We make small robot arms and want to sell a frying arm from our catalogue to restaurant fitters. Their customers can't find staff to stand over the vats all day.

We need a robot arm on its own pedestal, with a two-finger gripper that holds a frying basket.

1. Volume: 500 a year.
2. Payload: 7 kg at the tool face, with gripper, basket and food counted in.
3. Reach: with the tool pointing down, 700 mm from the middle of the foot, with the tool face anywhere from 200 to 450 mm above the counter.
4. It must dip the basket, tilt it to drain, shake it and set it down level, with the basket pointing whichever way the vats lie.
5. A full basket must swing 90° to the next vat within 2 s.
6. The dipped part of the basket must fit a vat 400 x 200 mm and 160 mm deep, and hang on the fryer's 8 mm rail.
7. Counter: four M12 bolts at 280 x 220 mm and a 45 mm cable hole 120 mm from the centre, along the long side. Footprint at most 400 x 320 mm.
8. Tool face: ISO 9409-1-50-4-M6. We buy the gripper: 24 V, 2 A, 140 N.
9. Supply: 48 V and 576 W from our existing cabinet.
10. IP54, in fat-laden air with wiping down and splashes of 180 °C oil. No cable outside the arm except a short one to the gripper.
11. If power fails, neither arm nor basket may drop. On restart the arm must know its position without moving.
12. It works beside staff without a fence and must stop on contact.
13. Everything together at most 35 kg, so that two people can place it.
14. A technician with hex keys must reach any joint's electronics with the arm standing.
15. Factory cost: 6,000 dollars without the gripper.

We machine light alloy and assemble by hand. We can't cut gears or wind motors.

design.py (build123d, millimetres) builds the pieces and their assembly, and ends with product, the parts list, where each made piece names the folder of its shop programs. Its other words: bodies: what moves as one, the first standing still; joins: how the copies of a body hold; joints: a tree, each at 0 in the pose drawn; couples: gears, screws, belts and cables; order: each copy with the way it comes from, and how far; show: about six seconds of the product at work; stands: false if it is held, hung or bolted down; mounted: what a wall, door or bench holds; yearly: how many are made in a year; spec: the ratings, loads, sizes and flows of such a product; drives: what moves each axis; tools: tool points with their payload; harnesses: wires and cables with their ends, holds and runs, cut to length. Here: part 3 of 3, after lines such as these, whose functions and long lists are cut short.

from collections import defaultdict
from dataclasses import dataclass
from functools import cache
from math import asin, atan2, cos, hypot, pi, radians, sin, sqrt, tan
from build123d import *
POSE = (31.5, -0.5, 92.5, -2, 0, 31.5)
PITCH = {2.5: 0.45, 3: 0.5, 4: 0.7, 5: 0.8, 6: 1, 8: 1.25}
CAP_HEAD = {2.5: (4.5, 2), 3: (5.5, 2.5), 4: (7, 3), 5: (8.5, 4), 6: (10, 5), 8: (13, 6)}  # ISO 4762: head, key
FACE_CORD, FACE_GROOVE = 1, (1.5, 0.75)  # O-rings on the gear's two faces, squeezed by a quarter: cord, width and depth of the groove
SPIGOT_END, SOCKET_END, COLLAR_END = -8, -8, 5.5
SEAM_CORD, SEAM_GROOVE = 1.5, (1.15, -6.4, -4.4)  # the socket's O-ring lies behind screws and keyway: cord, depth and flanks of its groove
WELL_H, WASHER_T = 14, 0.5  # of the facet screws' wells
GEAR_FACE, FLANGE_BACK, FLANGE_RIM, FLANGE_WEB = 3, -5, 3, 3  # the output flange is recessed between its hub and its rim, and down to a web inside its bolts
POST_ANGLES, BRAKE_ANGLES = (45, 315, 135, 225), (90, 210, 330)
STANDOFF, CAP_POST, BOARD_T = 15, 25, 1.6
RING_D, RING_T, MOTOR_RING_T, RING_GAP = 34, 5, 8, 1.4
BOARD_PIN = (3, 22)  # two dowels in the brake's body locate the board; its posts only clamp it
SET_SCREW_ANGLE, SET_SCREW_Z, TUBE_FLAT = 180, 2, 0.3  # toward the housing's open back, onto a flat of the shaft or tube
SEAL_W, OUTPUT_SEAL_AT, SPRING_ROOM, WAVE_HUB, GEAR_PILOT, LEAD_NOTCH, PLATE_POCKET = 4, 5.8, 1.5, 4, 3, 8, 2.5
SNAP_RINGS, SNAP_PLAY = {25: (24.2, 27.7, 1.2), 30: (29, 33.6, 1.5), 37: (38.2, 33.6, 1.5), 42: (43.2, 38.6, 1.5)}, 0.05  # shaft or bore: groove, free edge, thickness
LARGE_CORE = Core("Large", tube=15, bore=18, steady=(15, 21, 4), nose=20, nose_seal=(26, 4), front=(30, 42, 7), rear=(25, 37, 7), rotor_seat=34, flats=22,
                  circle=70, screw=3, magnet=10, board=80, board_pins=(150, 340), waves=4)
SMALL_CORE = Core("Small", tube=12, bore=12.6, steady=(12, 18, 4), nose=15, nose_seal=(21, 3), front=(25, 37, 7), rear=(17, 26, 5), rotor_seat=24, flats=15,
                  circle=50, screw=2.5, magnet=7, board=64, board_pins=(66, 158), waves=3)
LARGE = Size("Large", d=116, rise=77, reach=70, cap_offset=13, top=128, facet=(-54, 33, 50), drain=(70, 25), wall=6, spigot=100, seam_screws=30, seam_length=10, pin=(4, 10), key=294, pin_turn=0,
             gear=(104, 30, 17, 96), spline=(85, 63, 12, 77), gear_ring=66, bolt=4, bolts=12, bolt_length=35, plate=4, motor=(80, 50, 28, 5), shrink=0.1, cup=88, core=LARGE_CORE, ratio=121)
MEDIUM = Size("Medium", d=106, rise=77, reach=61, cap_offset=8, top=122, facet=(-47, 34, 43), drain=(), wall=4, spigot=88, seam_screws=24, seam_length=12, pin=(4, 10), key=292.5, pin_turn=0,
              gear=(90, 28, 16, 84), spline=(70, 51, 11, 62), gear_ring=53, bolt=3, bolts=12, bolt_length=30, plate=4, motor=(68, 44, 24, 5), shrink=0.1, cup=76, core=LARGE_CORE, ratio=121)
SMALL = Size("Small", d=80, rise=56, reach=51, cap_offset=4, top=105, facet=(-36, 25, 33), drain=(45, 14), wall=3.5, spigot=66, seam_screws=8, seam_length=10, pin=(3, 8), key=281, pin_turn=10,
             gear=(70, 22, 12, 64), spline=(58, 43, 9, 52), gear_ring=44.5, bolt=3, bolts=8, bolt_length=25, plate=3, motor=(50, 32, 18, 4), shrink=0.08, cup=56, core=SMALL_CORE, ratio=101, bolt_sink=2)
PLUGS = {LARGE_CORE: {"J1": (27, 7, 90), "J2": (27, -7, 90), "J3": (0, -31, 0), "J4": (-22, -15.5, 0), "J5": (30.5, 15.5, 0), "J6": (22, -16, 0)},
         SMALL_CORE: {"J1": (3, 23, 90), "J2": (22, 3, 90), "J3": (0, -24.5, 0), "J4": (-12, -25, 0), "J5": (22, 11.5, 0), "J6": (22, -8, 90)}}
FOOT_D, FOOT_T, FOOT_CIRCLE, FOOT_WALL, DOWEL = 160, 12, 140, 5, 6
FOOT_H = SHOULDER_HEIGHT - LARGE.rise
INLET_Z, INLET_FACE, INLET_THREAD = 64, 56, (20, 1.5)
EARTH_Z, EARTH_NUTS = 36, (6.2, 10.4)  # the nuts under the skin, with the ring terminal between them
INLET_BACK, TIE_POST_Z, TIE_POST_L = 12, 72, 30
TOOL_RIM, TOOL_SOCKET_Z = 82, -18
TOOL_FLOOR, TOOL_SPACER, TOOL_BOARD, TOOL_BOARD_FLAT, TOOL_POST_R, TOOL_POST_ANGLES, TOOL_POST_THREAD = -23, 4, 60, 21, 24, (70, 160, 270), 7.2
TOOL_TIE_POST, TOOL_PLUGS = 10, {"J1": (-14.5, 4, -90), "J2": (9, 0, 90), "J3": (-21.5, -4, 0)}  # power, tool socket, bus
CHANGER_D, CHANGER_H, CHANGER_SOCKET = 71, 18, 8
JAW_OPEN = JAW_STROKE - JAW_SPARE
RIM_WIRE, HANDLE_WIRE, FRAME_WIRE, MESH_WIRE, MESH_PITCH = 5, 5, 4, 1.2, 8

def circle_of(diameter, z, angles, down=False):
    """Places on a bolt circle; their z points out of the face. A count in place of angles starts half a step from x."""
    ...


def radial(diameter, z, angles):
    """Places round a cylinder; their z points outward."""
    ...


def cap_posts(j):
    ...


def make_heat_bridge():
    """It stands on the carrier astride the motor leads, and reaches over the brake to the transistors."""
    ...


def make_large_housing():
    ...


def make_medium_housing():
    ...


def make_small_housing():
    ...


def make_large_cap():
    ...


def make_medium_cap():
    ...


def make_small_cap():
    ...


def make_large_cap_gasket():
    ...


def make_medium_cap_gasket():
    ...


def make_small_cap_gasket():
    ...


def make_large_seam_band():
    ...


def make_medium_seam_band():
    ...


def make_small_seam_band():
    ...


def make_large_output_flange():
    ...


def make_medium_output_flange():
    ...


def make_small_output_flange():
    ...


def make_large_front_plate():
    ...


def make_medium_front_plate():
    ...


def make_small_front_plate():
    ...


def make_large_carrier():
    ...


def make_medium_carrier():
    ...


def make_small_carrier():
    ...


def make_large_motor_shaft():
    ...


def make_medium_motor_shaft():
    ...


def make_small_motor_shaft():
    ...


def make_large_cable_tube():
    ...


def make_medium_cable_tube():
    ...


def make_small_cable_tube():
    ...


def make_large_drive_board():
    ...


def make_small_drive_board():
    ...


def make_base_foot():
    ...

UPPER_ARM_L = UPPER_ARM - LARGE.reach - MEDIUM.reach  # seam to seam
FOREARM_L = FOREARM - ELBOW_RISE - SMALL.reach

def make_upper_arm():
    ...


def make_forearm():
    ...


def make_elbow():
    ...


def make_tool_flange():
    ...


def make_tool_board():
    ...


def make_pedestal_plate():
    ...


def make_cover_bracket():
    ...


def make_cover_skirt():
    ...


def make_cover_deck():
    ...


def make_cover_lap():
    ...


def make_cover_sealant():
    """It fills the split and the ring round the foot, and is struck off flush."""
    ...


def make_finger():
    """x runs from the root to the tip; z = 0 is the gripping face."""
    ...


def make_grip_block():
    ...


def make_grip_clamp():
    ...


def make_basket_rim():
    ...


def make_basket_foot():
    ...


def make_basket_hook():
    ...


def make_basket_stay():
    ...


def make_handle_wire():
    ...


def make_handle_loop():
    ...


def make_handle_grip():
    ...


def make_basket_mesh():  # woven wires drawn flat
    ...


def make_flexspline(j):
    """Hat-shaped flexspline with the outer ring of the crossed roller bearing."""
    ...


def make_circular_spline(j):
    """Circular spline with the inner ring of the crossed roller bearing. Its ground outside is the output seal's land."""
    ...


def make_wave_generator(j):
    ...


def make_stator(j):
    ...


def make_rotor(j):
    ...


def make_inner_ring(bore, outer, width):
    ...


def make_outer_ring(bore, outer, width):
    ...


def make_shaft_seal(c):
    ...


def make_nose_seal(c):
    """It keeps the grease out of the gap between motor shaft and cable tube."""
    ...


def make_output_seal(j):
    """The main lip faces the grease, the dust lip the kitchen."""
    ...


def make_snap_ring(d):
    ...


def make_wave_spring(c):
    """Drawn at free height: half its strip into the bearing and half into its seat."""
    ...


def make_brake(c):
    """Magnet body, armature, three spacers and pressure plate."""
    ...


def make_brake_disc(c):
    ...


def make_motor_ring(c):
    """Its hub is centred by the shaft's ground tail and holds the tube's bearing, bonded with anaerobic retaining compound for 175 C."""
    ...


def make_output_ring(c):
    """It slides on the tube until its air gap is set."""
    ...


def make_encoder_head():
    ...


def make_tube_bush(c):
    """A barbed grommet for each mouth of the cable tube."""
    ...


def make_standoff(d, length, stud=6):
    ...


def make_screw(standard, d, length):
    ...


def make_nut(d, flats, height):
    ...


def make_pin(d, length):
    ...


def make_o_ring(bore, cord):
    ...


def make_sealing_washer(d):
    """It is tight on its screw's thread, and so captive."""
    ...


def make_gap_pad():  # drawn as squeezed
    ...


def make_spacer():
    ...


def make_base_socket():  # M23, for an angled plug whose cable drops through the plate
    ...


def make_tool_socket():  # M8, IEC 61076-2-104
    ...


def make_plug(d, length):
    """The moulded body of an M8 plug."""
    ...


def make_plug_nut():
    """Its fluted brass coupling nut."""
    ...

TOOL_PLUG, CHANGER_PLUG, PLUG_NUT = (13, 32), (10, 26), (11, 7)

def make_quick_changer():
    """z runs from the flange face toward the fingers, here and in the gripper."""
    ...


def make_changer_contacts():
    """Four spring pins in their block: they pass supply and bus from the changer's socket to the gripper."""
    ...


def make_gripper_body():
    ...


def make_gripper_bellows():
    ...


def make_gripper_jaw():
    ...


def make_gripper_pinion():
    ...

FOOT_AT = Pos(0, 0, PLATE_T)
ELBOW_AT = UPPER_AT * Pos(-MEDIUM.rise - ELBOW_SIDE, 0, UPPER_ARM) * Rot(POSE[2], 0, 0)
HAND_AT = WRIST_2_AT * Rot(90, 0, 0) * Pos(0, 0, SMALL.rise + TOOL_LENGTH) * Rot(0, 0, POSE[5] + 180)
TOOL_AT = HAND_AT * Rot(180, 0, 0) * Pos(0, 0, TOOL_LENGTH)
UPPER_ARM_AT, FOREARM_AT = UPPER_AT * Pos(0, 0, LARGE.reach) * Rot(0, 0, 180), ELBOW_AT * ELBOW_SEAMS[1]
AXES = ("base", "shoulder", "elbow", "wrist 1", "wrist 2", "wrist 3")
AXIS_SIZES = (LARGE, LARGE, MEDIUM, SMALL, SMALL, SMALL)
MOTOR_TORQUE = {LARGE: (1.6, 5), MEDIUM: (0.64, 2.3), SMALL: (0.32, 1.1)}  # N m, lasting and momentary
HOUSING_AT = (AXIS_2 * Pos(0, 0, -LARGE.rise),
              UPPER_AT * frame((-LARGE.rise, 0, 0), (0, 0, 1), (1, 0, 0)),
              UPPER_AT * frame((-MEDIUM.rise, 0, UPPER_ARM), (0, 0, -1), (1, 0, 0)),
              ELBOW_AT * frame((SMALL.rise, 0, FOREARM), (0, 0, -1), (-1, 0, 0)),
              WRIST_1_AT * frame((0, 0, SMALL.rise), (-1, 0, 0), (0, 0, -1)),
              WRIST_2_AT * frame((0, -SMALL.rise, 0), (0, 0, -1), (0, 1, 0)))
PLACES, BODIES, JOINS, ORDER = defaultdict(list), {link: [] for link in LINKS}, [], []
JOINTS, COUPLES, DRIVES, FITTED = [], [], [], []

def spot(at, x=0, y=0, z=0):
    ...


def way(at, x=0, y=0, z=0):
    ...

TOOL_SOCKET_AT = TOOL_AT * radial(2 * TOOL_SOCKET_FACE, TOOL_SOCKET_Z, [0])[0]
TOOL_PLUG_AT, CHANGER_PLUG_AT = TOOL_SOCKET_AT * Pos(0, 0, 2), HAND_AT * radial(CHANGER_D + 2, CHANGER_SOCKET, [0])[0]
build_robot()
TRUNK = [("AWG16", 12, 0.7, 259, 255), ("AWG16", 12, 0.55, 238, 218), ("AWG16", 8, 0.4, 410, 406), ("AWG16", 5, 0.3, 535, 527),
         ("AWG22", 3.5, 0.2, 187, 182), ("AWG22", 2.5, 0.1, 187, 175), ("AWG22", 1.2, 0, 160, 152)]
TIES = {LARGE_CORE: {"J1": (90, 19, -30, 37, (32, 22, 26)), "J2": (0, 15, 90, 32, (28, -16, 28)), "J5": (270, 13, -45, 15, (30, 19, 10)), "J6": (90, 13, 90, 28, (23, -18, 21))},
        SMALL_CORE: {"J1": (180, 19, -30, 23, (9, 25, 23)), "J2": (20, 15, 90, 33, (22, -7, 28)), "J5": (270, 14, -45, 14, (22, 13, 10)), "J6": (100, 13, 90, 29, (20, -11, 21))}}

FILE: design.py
TIE_OUT = {"Power": 2, "Bus": 1.2}  # of a bundle's middle from its post
MOTOR_LEADS = {LARGE: ("AWG16", 10, 82, 65), MEDIUM: ("AWG18", 4.5, 80, 65), SMALL: ("AWG22", 2.5, 75, 50)}  # wire, amps, length, and that of the brake lead

# six of the eight poles of IEC 61076-2-104; the supply goes out on two and back on two
TOOL_PINS = (("+24V_TOOL", "5", "grey", 1), ("+24V_TOOL", "7", "blue", 1), ("GND", "6", "pink", 1), ("GND", "8", "red", 1), ("RS485_A", "1", "white", 0.1), ("RS485_B", "2", "brown", 0.1))
GRIPPER_LOOP = ((99, -8, -36), (122, -22, -46), (130, -26, -19), (124, -24, 9), (103, -13, 18))
INLET = {"on": "Base socket-1", "by": "lead", "out": [-1, 0, 0], "row": [0, 1, 0]}
LOOP_H, MOTOR_ARCH, BRAKE_ARCH, BRAKE_LEAD_X = 19, 25, 12, -6.5  # how high trunk and leads bend over a board, and where the brake's leaves its coil


def board_end(k, ref, **more):
    return {"board": FITTED[k]["drive board"], "ref": ref, **more}


def over_board(k, x, y, z):
    return spot(HOUSING_AT[k], x, y, AXIS_SIZES[k].board_at + BOARD_T + z)


def trunk_end(k, kind, tube, **more):
    """A plug on a drive board, its tie on a cap post, the way between them, and the way on from there."""
    j, at = AXIS_SIZES[k], HOUSING_AT[k]
    ref = {"Power": ("J2", "J1"), "Bus": ("J6", "J5")}[kind][tube]
    side, height, slant, length, arch = TIES[j.core][ref]
    tie = Pos(cap_posts(j)[not tube].position) * Rot(0, 0, side) * Pos(j.core.screw - 0.4 + TIE_OUT[kind], 0, height - CAP_POST)
    lane = (j.core.tube / 8) * (1 if kind == "Bus" else -1)  # power and bus lie side by side in the tube
    if tube:
        onward = [over_board(k, tie.position.X / 3, tie.position.Y / 3, LOOP_H), *[spot(at, lane, -lane, z) for z in (j.tube_end + 3, j.back, j.gear_end, SPIGOT_END - 2)]]
    else:
        onward = [over_board(k, j.core.board_flat + 3, lane - j.core.board / 6, -4), spot(at, j.core.board / 2 + 4, lane - 5, j.rise + lane - 7)]
    plug = board_end(k, ref, keyed="marked on the board; like sockets lie in parallel, so a swap does no harm", **more)
    return plug, {"tie": FITTED[k]["posts"][not tube], "at": spot(at * tie), "along": way(at * tie * Rot(slant, 0, 0), y=1), **more}, [length, over_board(k, *arch)], onward


def trunk_wires(n, kind):
    size, amps, safe_amps = TRUNK[n][:3]
    if kind == "Power":
        return [["GND", "a.1", "b.1", f"{size} flex PTFE black", amps], ["+48V_ON>+48V" if n > 3 else "+48V", "a.2", "b.2", f"{size} flex PTFE red", amps]]
    pair = [["CANH", "a.2", "b.2", "AWG26 flex PTFE white", 0.1], ["CANL", "a.3", "b.3", "AWG26 flex PTFE blue", 0.1]]
    feeds = [["+48V_SAFE", "a.1", "b.1", "AWG26 flex PTFE yellow", safe_amps], ["+48V_LOGIC", "a.4", "b.4", "AWG26 flex PTFE orange", 0.2]]
    return feeds * (safe_amps > 0) + pair


def run(kind, *via):
    return [{"via": list(via), "cover": "twisted"} if kind == "Bus" else list(via)]


def trunk(kind):
    """The power wires or the bus, from the socket in the foot to the tool board."""
    bus = kind == "Bus"
    side = -1 if bus else 1
    inlet = INLET | {"at": spot(FOOT_AT, INLET_FACE - INLET_BACK, 4 * side, INLET_Z + 2), "pitch": 1.5 if bus else 3}
    pair = {"by": "JST SM 4" if bus else "XT30", "body": "pedestal", "at": spot(FOOT_AT, 3, 9 * side, INLET_Z - 12), "row": [0, 1, 0]}
    foot_tie = {"tie": "Tie post-1", "at": spot(FOOT_AT, -30, side * (3 + TIE_OUT[kind]), TIE_POST_Z), "along": [0, 0, 1]}
    foot = pair | {"out": [-1, 0, 0], "mates": f"{kind} inlet.b"}, foot_tie, [38], [spot(FOOT_AT, -28, 4 * side, TIE_POST_Z + 20), spot(FOOT_AT, 0, 2 * side, FOOT_H - 35)]
    tool_z = TOOL_FLOOR + TOOL_SPACER + BOARD_T + (3 if bus else 6.5)
    tool_tie = {"tie": "Tool tie post-1", "at": spot(TOOL_AT, 0, 2 + TIE_OUT["Bus"] - TOOL_POST_R, tool_z), "along": way(TOOL_AT, x=1)}
    tool = {"board": "Tool board-1", "ref": "J3" if bus else "J1"}, tool_tie, [28 if bus else 23], [spot(TOOL_AT, 11, -14, tool_z), spot(TOOL_AT, 7, -4, tool_z + 2)]
    upper_arm, forearm = [spot(UPPER_ARM_AT, 4 * side, 0, UPPER_ARM_L / 2)], [spot(ELBOW_AT, 20, 3 * side, 20), spot(FOREARM_AT, 0, 4 * side, FOREARM_L / 2)]
    tube, branch_side = (lambda k, **more: trunk_end(k, kind, True, **more)), (lambda k: trunk_end(k, kind, False))
    sections = [("Earth nut-2", foot, [], tube(0, after="@base joint")),
                ("@shoulder joint", branch_side(0), [], tube(1)),
                ("@elbow joint", branch_side(1), upper_arm, branch_side(2)),
                ("@wrist 1 joint", tube(2), forearm, branch_side(3)),
                ("@wrist 2 joint", tube(3), [], branch_side(4)),
                ("@wrist 3 joint", tube(4), [], branch_side(5)),
                ("Light pipe-1", tube(5, after="@tool end"), [], tool)]
    harnesses = [{"name": f"{kind} inlet", "after": "Earth nut-2", "ends": {"a": inlet, "b": pair | {"out": [1, 0, 0], "mates": f"{kind} to base.a"}},
                  "runs": run(kind, "a", 36, "b"), "wires": trunk_wires(0, kind)}]
    for n, (after, (a, tie_a, stub_a, way_a), between, (b, tie_b, stub_b, way_b)) in enumerate(sections):
        harnesses.append({"name": f"{kind} to {(*AXES, 'tool')[n]}", "after": after, "ends": {"a": a, "b": b}, "holds": {"t1": tie_a, "t2": tie_b},
                          "runs": run(kind, "a", *stub_a, "t1", TRUNK[n][3 + bus], *way_a, *between, *way_b[::-1], "t2", *stub_b, "b"), "wires": trunk_wires(n, kind)})
    return harnesses


def joint_leads(k):
    j, at, after = AXIS_SIZES[k], HOUSING_AT[k], FITTED[k]["tube bush"]
    c, (size, amps, motor_length, brake_length) = j.core, MOTOR_LEADS[j]
    (mx, my, _), (bx, by, _), past = PLUGS[c]["J3"], PLUGS[c]["J4"], -c.board / 2
    stator = {"on": FITTED[k]["stator"], "by": "lead", "at": spot(at, 0, 3 - j.motor[0] / 2, j.iron_end + 3), "out": way(at, y=-1), "row": way(at, x=1), "pitch": 2.1}
    coil = {"on": FITTED[k]["brake"], "by": "lead", "at": spot(at, BRAKE_LEAD_X, -sqrt((c.brake / 2) ** 2 - BRAKE_LEAD_X ** 2), j.back + c.magnet / 2),
            "out": way(at, y=-1), "row": way(at, x=1), "pitch": 1.2}
    return [{"name": f"{AXES[k].capitalize()} motor lead", "after": after, "ends": {"m": stator, "b": board_end(k, "J3", fitted_in_place=True)},
             "runs": [["m", motor_length, over_board(k, mx, past, 0), over_board(k, mx + 4, (past + my) / 2, MOTOR_ARCH), "b"]],
             "wires": [[phase, f"m.{n}", f"b.{n}", f"{size} flex PTFE {colour}", amps] for n, (phase, colour) in enumerate(zip("UVW", ("brown", "black", "grey")), 1)]},
            {"name": f"{AXES[k].capitalize()} brake lead", "after": after, "ends": {"m": coil, "b": board_end(k, "J4")},
             "runs": [["m", brake_length, over_board(k, BRAKE_LEAD_X, past + 1, 0), over_board(k, bx + 2, by - 5, BRAKE_ARCH), "b"]],
             "wires": [["+48V_BRAKE", "m.1", "b.1", "AWG26 PTFE red", 0.13], ["BRAKE", "m.2", "b.2", "AWG26 PTFE blue", 0.13]]}]


def wiring():
    stud = LARGE.r - EARTH_NUTS[1] + 1
    harnesses = [  # the numbers in a run are free lengths
        *trunk("Bus"), *trunk("Power"),
        {"name": "Earth lead", "after": "Earth nut-1",
         "ends": {"a": INLET | {"at": spot(FOOT_AT, INLET_FACE - INLET_BACK, 0, INLET_Z - 4)},
                  "pe": {"on": "Earth nut-1", "by": "ring M4", "at": spot(FOOT_AT, stud, 0, EARTH_Z), "out": [0, 0, -1], "row": [-1, 0, 0]}},
         "runs": [["a", 100, spot(FOOT_AT, 26, -8, EARTH_Z), spot(FOOT_AT, 36, 0, 7), "pe"]], "wires": [["PE", "a.1", "pe.1", "1.5 mm2 green-yellow"]]},
        {"name": "Tool socket lead", "after": "Light pipe-1",
         "ends": {"b": {"board": "Tool board-1", "ref": "J2", "fitted_in_place": True},
                  "s": {"on": "Tool socket-1", "by": "lead", "at": spot(TOOL_SOCKET_AT, z=-7), "out": way(TOOL_SOCKET_AT, z=-1), "row": way(TOOL_AT, y=1), "pitch": 1.4}},
         "runs": [["b", 23, spot(TOOL_AT, 23, 0, TOOL_SOCKET_Z + 6), "s"]],
         "wires": [[net, f"b.{n}", f"s.{pin}", f"AWG24 PTFE {colour}", amps] for n, (net, pin, colour, amps) in enumerate(TOOL_PINS, 1)]},
        {"name": "Gripper lead", "after": "Changer plug-1",
         "ends": {"arm": {"on": "Tool socket-1", "drawn": "Tool plug-1", "by": "M8 8", "at": spot(TOOL_PLUG_AT, z=TOOL_PLUG[1]), "out": way(TOOL_PLUG_AT, z=1)},
                  "hand": {"on": "Quick changer-1", "drawn": "Changer plug-1", "by": "M8 8", "at": spot(CHANGER_PLUG_AT, z=CHANGER_PLUG[1]), "out": way(CHANGER_PLUG_AT, z=1)}},
         "runs": [{"via": ["arm", 182, *[spot(HAND_AT, *point) for point in GRIPPER_LOOP], "hand"], "dressed": True}],
         "cables": [{"kind": "6x0.25 black PUR cable", "d": 5.5, "from": "arm", "to": "hand",
                     "cores": [[net, pin, pin, colour, amps] for net, pin, colour, amps in TOOL_PINS]}]}]
    return harnesses + [lead for k in range(6) for lead in joint_leads(k)]


HARNESSES = wiring()

# ================================================================ parts list
WHITE, BARE, STEEL = "#f4f2ee paint", "aluminium", "stainless steel"
CHANGER = "OnRobot Quick Changer, robot side, with M8 socket and spring contacts"
GRIPPER = "OnRobot 2FG7 electric gripper 24 V 2 A IP67, brushless servo motor with brake, rack and pinion"


def made(name, material, finish, **more):
    return {name: {"folder": name.lower().replace(" ", "_"), "material": material, "finish": finish, **more}}


def bought(name, what, material, finish, grams, **more):
    return {name: {"bought": what, "material": material, "finish": finish, "grams": grams, **more}}


def threads(d, places, depth, male=False, pitch=None):
    return [{"male": male, "d": d, "pitch": pitch or PITCH[d], "from": spot(at), "to": spot(at, z=-depth)} for at in places]


def parts_list():
    pieces = {}
    units = {LARGE: (25, "500 W, 10 A", (620, 480, 160), (520, 150)), MEDIUM: (20, "200 W, 4.5 A", (420, 290, 90), (290, 65)),
             SMALL: (17, "100 W, 2.5 A", (180, 160, 55), (125, 28))}
    # each brake holds about twice its joint's load, and slips before the gear's momentary limit
    brakes = {LARGE: ("2 Nm, 48 V 6 W", 260), MEDIUM: ("0.9 Nm, 48 V 6 W", 260), SMALL: ("0.5 Nm, 48 V 4 W", 95)}
    for j, (size, power, gear_grams, motor_grams) in units.items():
        for piece, material, finish in (("housing", "aluminium A356", WHITE), ("cap", "PC-ABS V0", WHITE), ("cap gasket", "foam", "#d9d4c8 rubber"),
                                        ("seam band", "silicone", "#a3926a rubber"), ("output flange", "aluminium 6061-T6", BARE), ("front plate", "aluminium 6061-T6", BARE),
                                        ("carrier", "aluminium 6061-T6", BARE), ("motor shaft", "alloy steel 42CrMo4", "blackened steel"), ("cable tube", "stainless steel 304", STEEL)):
            pieces |= made(f"{j.name} {piece}", material, finish)
        gear, motor = f"strain wave reducer size {size}, {j.ratio}:1, hollow, with crossed roller bearing", f"frameless servo motor {j.motor[0]} x {j.motor[2]}, 48 V {power}, {MOTOR_TORQUE[j][0]} Nm"
        pieces |= bought(f"{j.name} flexspline", gear, "steel", "steel", gear_grams[0])
        pieces |= bought(f"{j.name} circular spline", gear, "steel", "blackened steel", gear_grams[1], threads=threads(j.bolt, circle_of(j.spline[3], GEAR_FACE, j.bolts, down=True), j.spline[2] - 1))
        pieces |= bought(f"{j.name} wave generator", gear, "steel", "steel", gear_grams[2])
        pieces |= bought(f"{j.name} stator", motor, "steel", "copper", motor_grams[0])
        pieces |= bought(f"{j.name} rotor", motor, "steel", "nickel", motor_grams[1])
        pieces |= bought(f"{j.name} output seal", f"rotary lip seal with dust lip {j.spline[0]} x {j.seal} x {SEAL_W}", "rubber FKM", "black rubber", j.seal // 7)
        for bore, cord in ((j.seam_ring, SEAM_CORD), (j.gear_ring, FACE_CORD), (j.gear_pilot, FACE_CORD)):
            pieces[f"O-ring {bore:g}x{cord:g}"] = {"bought": f"ORING {bore:g}x{cord:g}", "material": "rubber FKM", "finish": "black rubber"}
        c, (holds, grams) = j.core, brakes[j]
        brake = "spring-applied hollow disc brake " + holds
        pieces |= bought(f"{j.name} brake", brake, "steel", "zinc steel", grams, threads=threads(c.screw, circle_of(c.circle, c.magnet, POST_ANGLES), c.magnet))
        pieces |= bought(f"{j.name} brake disc", brake, "steel", "dark grey paint", grams // 16)
    for c in (LARGE_CORE, SMALL_CORE):
        pieces |= made(f"{c.name} drive board", "FR4", "green")
        for piece, bore, high in (("motor", c.tail, MOTOR_RING_T), ("output", c.tube, RING_T)):
            pieces |= bought(f"{c.name} {piece} encoder ring", f"nonius code ring, 32 and 31 pole pairs, steel-backed, on hub {RING_D} x {bore} x {high}", "aluminium", "blackened steel", high + 7,
                             threads=threads(2.5, radial(RING_D, SET_SCREW_Z, [SET_SCREW_ANGLE]), (RING_D - bore) / 2))
        for series, d in zip(("SW", "SB"), c.front):
            pieces |= bought(f"Snap ring {d}", f"snap ring (circlip) {series} {d} x {SNAP_RINGS[d][2]}", "spring steel", "blackened steel", d // 14, flexible=True)
        pieces |= bought(f"{c.name} shaft seal", f"lip seal {c.front[0]} x {c.seal} x {SEAL_W}", "rubber NBR", "black rubber", 4)
        pieces |= bought(f"{c.name} nose seal", "lip seal {} x {} x {}".format(c.nose, *c.nose_seal), "rubber FKM", "black rubber", 1.5)
        pieces |= bought(f"Sealing washer M{c.screw}", f"nylon sealing washer {c.screw} x {CAP_HEAD[c.screw][0]} x {WASHER_T}", "PA6", "white plastic", 0.01)
        pieces |= bought(f"{c.name} wave spring", f"wave spring for a {c.rear[1]} mm bearing, 60 N", "spring steel", "blackened steel", round(c.rear[1] / 50, 1), flexible=True)
        pieces |= bought(f"{c.name} tube bush", f"barbed nylon grommet for a {c.tube - 2} mm bore", "PA6", "black plastic", 0.3)
        for length in (STANDOFF, CAP_POST):
            pieces |= bought(f"Standoff M{c.screw}x{length}", f"hexagon standoff M{c.screw} x {length}, male-female", "brass", "nickel", round(length * c.screw / 20, 1),
                             threads=threads(c.screw, [Location()], 6, male=True) + threads(c.screw, [Pos(0, 0, length)], 7))
    for ring, grams in (("inner", 9), ("outer", 17)):
        pieces |= bought(f"Bearing 6806 {ring} ring", "ball bearing 6806-ZZ C3 30 x 42 x 7", "steel", "steel", grams)  # C3: the press takes 0.009 of the clearance
        pieces |= {f"Bearing {number} {ring} ring": {"bought": f"BEARING {number} C3", "material": "steel", "finish": "steel"} for number in (6805, 6803)}
        for number, c in ((6702, LARGE_CORE), (6701, SMALL_CORE)):
            pieces |= bought(f"Bearing {number} {ring} ring", "sealed ball bearing {}-2RS {} x {} x {}".format(number, *c.steady), "steel", "steel", grams // 8)
    pieces |= bought("Encoder head", "iC-MU150 off-axis nonius encoder chip 5 V, DFN 5 x 5", "plastic", "black plastic", 0.1)
    for name in ("Upper arm", "Elbow", "Forearm"):
        pieces |= made(name, "aluminium A356", WHITE)
    pieces |= made("Base foot", "aluminium A356", WHITE, threads=threads(INLET_THREAD[0], radial(2 * INLET_FACE, INLET_Z, [0]), 4, pitch=INLET_THREAD[1]))
    for name in ("Tool flange", "Pedestal plate", "Heat bridge"):
        pieces |= made(name, "aluminium 6061-T6", BARE)
    for name in ("Cover bracket", "Cover skirt", "Cover deck", "Cover lap", "Grip block", "Grip clamp", "Basket rim", "Basket foot", "Basket hook", "Basket stay", "Handle wire", "Handle loop"):
        pieces |= made(name, "stainless steel 304", STEEL)
    pieces |= made("Tool board", "FR4", "green") | made("Finger", "PPSU", "#cdb592 plastic")
    pieces |= made("Handle grip", "silicone", "#c01838 plastic")
    pieces |= bought("Cover sealant", "food-grade MS polymer sealant, oil-proof", "rubber", "#8d8f8f rubber", 2)
    pieces |= bought("Gap pad", "self-adhesive thermal pad 36 x 7 x 1.5, 6 W/mK", "silicone", "#7d8794 rubber", 1)
    pieces |= bought("Tool tie post", f"hexagon standoff M2.5 x {TOOL_TIE_POST}, stud 12 long", "brass", "nickel", 1.4, threads=threads(2.5, [Location()], 12, male=True))
    pieces |= bought("Basket mesh", f"woven wire mesh {MESH_PITCH} x {MESH_WIRE}, folded liner", "stainless steel 304", STEEL, 320)
    pieces |= bought("Base socket", "M23 panel socket, 4 power poles of 28 A and 4 signal poles, IP67", "brass", "nickel", 45, threads=threads(INLET_THREAD[0], [Location()], 9, True, INLET_THREAD[1]))
    pieces |= bought("Socket nut", "lock nut M20 x 1.5", "brass", "nickel", 5, threads=threads(INLET_THREAD[0], [Pos(0, 0, 3)], 3, pitch=INLET_THREAD[1]))
    pieces |= bought("Tie post", f"hexagon spacer M3 x {TIE_POST_L}, female", "brass", "nickel", 4, threads=threads(3, [Pos(0, 0, TIE_POST_L)], TIE_POST_L))
    pieces |= bought("Tool socket", "M8 panel socket, 8 poles, 1.5 A, IP67", "brass", "brass", 5, threads=threads(8, [Location()], 7, True, 1) + threads(8, [Pos(0, 0, 8)], 6, True, 1))
    for name, (d, length) in (("Tool plug", TOOL_PLUG), ("Changer plug", CHANGER_PLUG)):
        plug = f"M8 cable plug {d} x {length}, 8 poles, 1.5 A"
        pieces |= bought(name, plug, "PA6", "black plastic", 5) | bought(name + " nut", plug, "brass", "brass", 3, threads=threads(8, [Pos(0, 0, 6)], 6, pitch=1))
    pieces |= bought("Changer contacts", CHANGER, "brass", "brass", 2)
    pieces |= bought("Quick changer", CHANGER, "aluminium", "#0b6aa6 paint", 60, threads=threads(8, radial(CHANGER_D + 14, CHANGER_SOCKET, [0]), 6, True, 1))
    pieces |= bought("Gripper body", GRIPPER, "aluminium", BARE, 950) | bought("Gripper bellows", GRIPPER, "rubber NBR", "black rubber", 20)
    pieces |= bought("Gripper jaw", GRIPPER, "steel", STEEL, 55) | bought("Gripper pinion", GRIPPER, "steel", "steel", 20)
    pieces |= bought("Light pipe", "light pipe 2.9 x 9", "PC", "clear", 0.1) | bought("Board spacer", f"nylon spacer 2.7 x 5 x {TOOL_SPACER}", "PA6", "white plastic", 0.1)
    pieces |= {"Earth nut": {"bought": "ISO4032 M4"}} | {name: {"bought": name.replace("Dowel", "ISO2338")} for name in PLACES if name.startswith("Dowel")}
    standards = {"Cap": "ISO4762", "Button": "ISO7380", "Countersunk": "ISO10642", "Set": "ISO4026"}
    pieces |= {name: {"bought": f"{standards[name.split()[0]]} {name.split()[2]}"} for name in PLACES if " screw M" in name}
    for name in ("Cap screw M4x12", "Countersunk screw M4x16", "Cap screw M3x8", "Cap screw M2.5x8", "Button screw M3x8", "Button screw M4x6"):  # all that oil and wash water reach
        pieces[name] = {"bought": pieces[name]["bought"] + " A4-70", "material": "stainless steel 316", "finish": STEEL}
    return pieces


def copies(name, piece):
    return [place * piece for place in PLACES[name]]


if __name__ == "__main__":
    assembly = Compound(children=[
        *copies("Large housing", make_large_housing()),  # Large housing
        *copies("Large cap", make_large_cap()),  # Large cap
        *copies("Large cap gasket", make_large_cap_gasket()),  # Large cap gasket
        *copies("Large seam band", make_large_seam_band()),  # Large seam band
        *copies("Large output flange", make_large_output_flange()),  # Large output flange
        *copies("Large front plate", make_large_front_plate()),  # Large front plate
        *copies("Large carrier", make_large_carrier()),  # Large carrier
        *copies("Large motor shaft", make_large_motor_shaft()),  # Large motor shaft
        *copies("Large cable tube", make_large_cable_tube()),  # Large cable tube
        *copies("Medium housing", make_medium_housing()),  # Medium housing
        *copies("Medium cap", make_medium_cap()),  # Medium cap
        *copies("Medium cap gasket", make_medium_cap_gasket()),  # Medium cap gasket
        *copies("Medium seam band", make_medium_seam_band()),  # Medium seam band
        *copies("Medium output flange", make_medium_output_flange()),  # Medium output flange
        *copies("Medium front plate", make_medium_front_plate()),  # Medium front plate
        *copies("Medium carrier", make_medium_carrier()),  # Medium carrier
        *copies("Medium motor shaft", make_medium_motor_shaft()),  # Medium motor shaft
        *copies("Medium cable tube", make_medium_cable_tube()),  # Medium cable tube
        *copies("Small housing", make_small_housing()),  # Small housing
        *copies("Small cap", make_small_cap()),  # Small cap
        *copies("Small cap gasket", make_small_cap_gasket()),  # Small cap gasket
        *copies("Small seam band", make_small_seam_band()),  # Small seam band
        *copies("Small output flange", make_small_output_flange()),  # Small output flange
        *copies("Small front plate", make_small_front_plate()),  # Small front plate
        *copies("Small carrier", make_small_carrier()),  # Small carrier
        *copies("Small motor shaft", make_small_motor_shaft()),  # Small motor shaft
        *copies("Small cable tube", make_small_cable_tube()),  # Small cable tube
        *copies("Large drive board", make_large_drive_board()),  # Large drive board
        *copies("Small drive board", make_small_drive_board()),  # Small drive board
        *copies("Upper arm", make_upper_arm()),  # Upper arm
        *copies("Elbow", make_elbow()),  # Elbow
        *copies("Forearm", make_forearm()),  # Forearm
        *copies("Base foot", make_base_foot()),  # Base foot
        *copies("Tool flange", make_tool_flange()),  # Tool flange
        *copies("Pedestal plate", make_pedestal_plate()),  # Pedestal plate
        *copies("Grip block", make_grip_block()),  # Grip block
        *copies("Cover bracket", make_cover_bracket()),  # Cover bracket
        *copies("Cover skirt", make_cover_skirt()),  # Cover skirt
        *copies("Cover deck", make_cover_deck()),  # Cover deck
        *copies("Grip clamp", make_grip_clamp()),  # Grip clamp
        *copies("Basket rim", make_basket_rim()),  # Basket rim
        *copies("Basket foot", make_basket_foot()),  # Basket foot
        *copies("Basket hook", make_basket_hook()),  # Basket hook
        *copies("Basket stay", make_basket_stay()),  # Basket stay
        *copies("Handle wire", make_handle_wire()),  # Handle wire
        *copies("Handle loop", make_handle_loop()),  # Handle loop
        *copies("Handle grip", make_handle_grip()),  # Handle grip
        *copies("Cover lap", make_cover_lap()),  # Cover lap
        *copies("Heat bridge", make_heat_bridge()),  # Heat bridge
        *copies("Tool board", make_tool_board()),  # Tool board
        *copies("Finger", make_finger()),  # Finger
        *copies("Large flexspline", make_flexspline(LARGE)),  # Large flexspline
        *copies("Large circular spline", make_circular_spline(LARGE)),  # Large circular spline
        *copies("Large wave generator", make_wave_generator(LARGE)),  # Large wave generator
        *copies("Large stator", make_stator(LARGE)),  # Large stator
        *copies("Large rotor", make_rotor(LARGE)),  # Large rotor
        *copies("Large output seal", make_output_seal(LARGE)),  # Large output seal
        *copies("Medium flexspline", make_flexspline(MEDIUM)),  # Medium flexspline
        *copies("Medium circular spline", make_circular_spline(MEDIUM)),  # Medium circular spline
        *copies("Medium wave generator", make_wave_generator(MEDIUM)),  # Medium wave generator
        *copies("Medium stator", make_stator(MEDIUM)),  # Medium stator
        *copies("Medium rotor", make_rotor(MEDIUM)),  # Medium rotor
        *copies("Medium output seal", make_output_seal(MEDIUM)),  # Medium output seal
        *copies("Small flexspline", make_flexspline(SMALL)),  # Small flexspline
        *copies("Small circular spline", make_circular_spline(SMALL)),  # Small circular spline
        *copies("Small wave generator", make_wave_generator(SMALL)),  # Small wave generator
        *copies("Small stator", make_stator(SMALL)),  # Small stator
        *copies("Small rotor", make_rotor(SMALL)),  # Small rotor
        *copies("Small output seal", make_output_seal(SMALL)),  # Small output seal
        *copies("Large brake", make_brake(LARGE_CORE)),  # Large brake
        *copies("Large brake disc", make_brake_disc(LARGE_CORE)),  # Large brake disc
        *copies("Large motor encoder ring", make_motor_ring(LARGE_CORE)),  # Large motor encoder ring
        *copies("Large output encoder ring", make_output_ring(LARGE_CORE)),  # Large output encoder ring
        *copies("Large shaft seal", make_shaft_seal(LARGE_CORE)),  # Large shaft seal
        *copies("Large wave spring", make_wave_spring(LARGE_CORE)),  # Large wave spring
        *copies("Large tube bush", make_tube_bush(LARGE_CORE)),  # Large tube bush
        *copies("Medium brake", make_brake(LARGE_CORE)),  # Medium brake
        *copies("Medium brake disc", make_brake_disc(LARGE_CORE)),  # Medium brake disc
        *copies("Standoff M3x15", make_standoff(3, STANDOFF)),  # Standoff M3x15
        *copies("Standoff M3x25", make_standoff(3, CAP_POST)),  # Standoff M3x25
        *copies("Small brake", make_brake(SMALL_CORE)),  # Small brake
        *copies("Small brake disc", make_brake_disc(SMALL_CORE)),  # Small brake disc
        *copies("Small motor encoder ring", make_motor_ring(SMALL_CORE)),  # Small motor encoder ring
        *copies("Small output encoder ring", make_output_ring(SMALL_CORE)),  # Small output encoder ring
        *copies("Small shaft seal", make_shaft_seal(SMALL_CORE)),  # Small shaft seal
        *copies("Small wave spring", make_wave_spring(SMALL_CORE)),  # Small wave spring
        *copies("Small tube bush", make_tube_bush(SMALL_CORE)),  # Small tube bush
        *copies("Standoff M2.5x15", make_standoff(2.5, STANDOFF)),  # Standoff M2.5x15
        *copies("Standoff M2.5x25", make_standoff(2.5, CAP_POST)),  # Standoff M2.5x25
        *copies("Bearing 6806 inner ring", make_inner_ring(*LARGE_CORE.front)),  # Bearing 6806 inner ring
        *copies("Bearing 6805 inner ring", make_inner_ring(*LARGE_CORE.rear)),  # Bearing 6805 inner ring
        *copies("Bearing 6803 inner ring", make_inner_ring(*SMALL_CORE.rear)),  # Bearing 6803 inner ring
        *copies("Bearing 6806 outer ring", make_outer_ring(*LARGE_CORE.front)),  # Bearing 6806 outer ring
        *copies("Bearing 6805 outer ring", make_outer_ring(*LARGE_CORE.rear)),  # Bearing 6805 outer ring
        *copies("Bearing 6803 outer ring", make_outer_ring(*SMALL_CORE.rear)),  # Bearing 6803 outer ring
        *copies("Encoder head", make_encoder_head()),  # Encoder head
        *copies("Bearing 6702 inner ring", make_inner_ring(*LARGE_CORE.steady)),  # Bearing 6702 inner ring
        *copies("Bearing 6702 outer ring", make_outer_ring(*LARGE_CORE.steady)),  # Bearing 6702 outer ring
        *copies("Bearing 6701 inner ring", make_inner_ring(*SMALL_CORE.steady)),  # Bearing 6701 inner ring
        *copies("Bearing 6701 outer ring", make_outer_ring(*SMALL_CORE.steady)),  # Bearing 6701 outer ring
        *copies("Snap ring 25", make_snap_ring(25)),  # Snap ring 25
        *copies("Snap ring 30", make_snap_ring(30)),  # Snap ring 30
        *copies("Snap ring 37", make_snap_ring(37)),  # Snap ring 37
        *copies("Snap ring 42", make_snap_ring(42)),  # Snap ring 42
        *copies("Large nose seal", make_nose_seal(LARGE_CORE)),  # Large nose seal
        *copies("Small nose seal", make_nose_seal(SMALL_CORE)),  # Small nose seal
        *copies("O-ring 99.5x1.5", make_o_ring(LARGE.seam_ring, SEAM_CORD)),  # O-ring 99.5x1.5
        *copies("O-ring 66x1", make_o_ring(LARGE.gear_ring, FACE_CORD)),  # O-ring 66x1
        *copies("O-ring 83x1", make_o_ring(LARGE.gear_pilot, FACE_CORD)),  # O-ring 83x1
        *copies("O-ring 87.5x1.5", make_o_ring(MEDIUM.seam_ring, SEAM_CORD)),  # O-ring 87.5x1.5
        *copies("O-ring 53x1", make_o_ring(MEDIUM.gear_ring, FACE_CORD)),  # O-ring 53x1
        *copies("O-ring 68x1", make_o_ring(MEDIUM.gear_pilot, FACE_CORD)),  # O-ring 68x1
        *copies("O-ring 65.5x1.5", make_o_ring(SMALL.seam_ring, SEAM_CORD)),  # O-ring 65.5x1.5
        *copies("O-ring 44.5x1", make_o_ring(SMALL.gear_ring, FACE_CORD)),  # O-ring 44.5x1
        *copies("O-ring 56x1", make_o_ring(SMALL.gear_pilot, FACE_CORD)),  # O-ring 56x1
        *copies("Sealing washer M3", make_sealing_washer(3)),  # Sealing washer M3
        *copies("Sealing washer M2.5", make_sealing_washer(2.5)),  # Sealing washer M2.5
        *copies("Gap pad", make_gap_pad()),  # Gap pad
        *copies("Cover sealant", make_cover_sealant()),  # Cover sealant
        *copies("Tool tie post", make_standoff(2.5, TOOL_TIE_POST, 12)),  # Tool tie post
        *copies("Basket mesh", make_basket_mesh()),  # Basket mesh
        *copies("Base socket", make_base_socket()),  # Base socket
        *copies("Socket nut", make_nut(INLET_THREAD[0], 24, 3)),  # Socket nut
        *copies("Tie post", make_nut(3, 5, TIE_POST_L)),  # Tie post
        *copies("Tool socket", make_tool_socket()),  # Tool socket
        *copies("Tool plug", make_plug(*TOOL_PLUG)),  # Tool plug
        *copies("Changer plug", make_plug(*CHANGER_PLUG)),  # Changer plug
        *copies("Tool plug nut", make_plug_nut()),  # Tool plug nut
        *copies("Changer plug nut", make_plug_nut()),  # Changer plug nut
        *copies("Changer contacts", make_changer_contacts()),  # Changer contacts
        *copies("Quick changer", make_quick_changer()),  # Quick changer
        *copies("Gripper body", make_gripper_body()),  # Gripper body
        *copies("Gripper bellows", make_gripper_bellows()),  # Gripper bellows
        *copies("Gripper jaw", make_gripper_jaw()),  # Gripper jaw
        *copies("Gripper pinion", make_gripper_pinion()),  # Gripper pinion
        *copies("Light pipe", make_pin(2.9, 9)),  # Light pipe
        *copies("Board spacer", make_spacer()),  # Board spacer
        *copies("Earth nut", make_nut(4, 7, 3.2)),  # Earth nut
        *copies("Dowel 3x8", make_pin(3, 8)),  # Dowel 3x8
        *copies("Dowel 3x14", make_pin(3, 14)),  # Dowel 3x14
        *copies("Dowel 3x16", make_pin(3, 16)),  # Dowel 3x16
        *copies("Dowel 3x22", make_pin(*BOARD_PIN)),  # Dowel 3x22
        *copies("Dowel 4x10", make_pin(4, 10)),  # Dowel 4x10
        *copies("Dowel 4x16", make_pin(4, 16)),  # Dowel 4x16
        *copies("Dowel 6x12", make_pin(6, 12)),  # Dowel 6x12
        *copies("Dowel 6x20", make_pin(DOWEL, 20)),  # Dowel 6x20
        *copies("Cap screw M4x35", make_screw("ISO4762", 4, 35)),  # Cap screw M4x35
        *copies("Cap screw M2.5x10", make_screw("ISO4762", 2.5, 10)),  # Cap screw M2.5x10

        *copies("Cap screw M4x10", make_screw("ISO4762", 4, 10)),  # Cap screw M4x10
        *copies("Cap screw M3x10", make_screw("ISO4762", 3, 10)),  # Cap screw M3x10
        *copies("Set screw M2.5x6", make_screw("ISO4026", 2.5, 6)),  # Set screw M2.5x6
        *copies("Cap screw M2.5x12", make_screw("ISO4762", 2.5, 12)),  # Cap screw M2.5x12
        *copies("Cap screw M3x6", make_screw("ISO4762", 3, 6)),  # Cap screw M3x6
        *copies("Cap screw M3x30", make_screw("ISO4762", 3, 30)),  # Cap screw M3x30
        *copies("Cap screw M3x25", make_screw("ISO4762", 3, 25)),  # Cap screw M3x25
        *copies("Cap screw M2.5x6", make_screw("ISO4762", 2.5, 6)),  # Cap screw M2.5x6
        *copies("Countersunk screw M3x10", make_screw("ISO10642", 3, 10)),  # Countersunk screw M3x10
        *copies("Countersunk screw M3x12", make_screw("ISO10642", 3, 12)),  # Countersunk screw M3x12
        *copies("Cap screw M3x8", make_screw("ISO4762", 3, 8)),  # Cap screw M3x8
        *copies("Cap screw M2.5x8", make_screw("ISO4762", 2.5, 8)),  # Cap screw M2.5x8
        *copies("Cap screw M4x16", make_screw("ISO4762", 4, 16)),  # Cap screw M4x16
        *copies("Countersunk screw M4x16", make_screw("ISO10642", 4, 16)),  # Countersunk screw M4x16
        *copies("Cap screw M4x12", make_screw("ISO4762", 4, 12)),  # Cap screw M4x12
        *copies("Cap screw M8x25", make_screw("ISO4762", 8, 25)),  # Cap screw M8x25
        *copies("Cap screw M5x12", make_screw("ISO4762", 5, 12)),  # Cap screw M5x12
        *copies("Button screw M3x8", make_screw("ISO7380", 3, 8)),  # Button screw M3x8
        *copies("Button screw M4x6", make_screw("ISO7380", 4, 6)),  # Button screw M4x6
        *copies("Cap screw M6x14", make_screw("ISO4762", 6, 14)),  # Cap screw M6x14
    ])

product = {
    "name": "Six-axis frying robot arm",
    "yearly": 500,
    "pieces": parts_list(),
    "bodies": BODIES,
    "joins": JOINS,
    "joints": JOINTS,
    "couples": COUPLES,
    "drives": DRIVES,
    "tools": [{"on": "Tool flange-1", "at": spot(HAND_AT), "payload_kg": 7}],
    "harnesses": HARNESSES,
    "order": ORDER,
    "stands": False,
    "mounted": ["Pedestal plate-1"],
    "show": [
        {"move": {"base": -45, "wrist 3": -45, "shoulder": -6, "elbow": -6, "wrist 1": 12}, "seconds": 1.0},  # over to the next vat
        {"move": {"shoulder": 12, "elbow": 2, "wrist 1": -24}, "seconds": 0.9},  # into the oil
        {"move": {"shoulder": -6, "elbow": -10, "wrist 1": 10}, "seconds": 0.8},  # lift
        {"move": {"wrist 2": 18}, "seconds": 0.3},  # shake off the oil
        {"move": {"wrist 2": -18}, "seconds": 0.4},
        {"move": {"wrist 2": 0}, "seconds": 0.3},
        {"move": {"base": 50, "wrist 3": -POSE[5]}, "seconds": 1.2},  # to the table
        {"move": {"shoulder": 27.4, "elbow": 4, "wrist 1": -43.9}, "seconds": 0.9},  # set down level
        {"move": {"left finger": JAW_OPEN}, "seconds": 0.4},  # let go
    ],
    "spec": {"grams": 24900, "volts": 48, "watts": 576, "ip": 54, "mates": [["Tool flange-1", "PCD 50"]]},
}
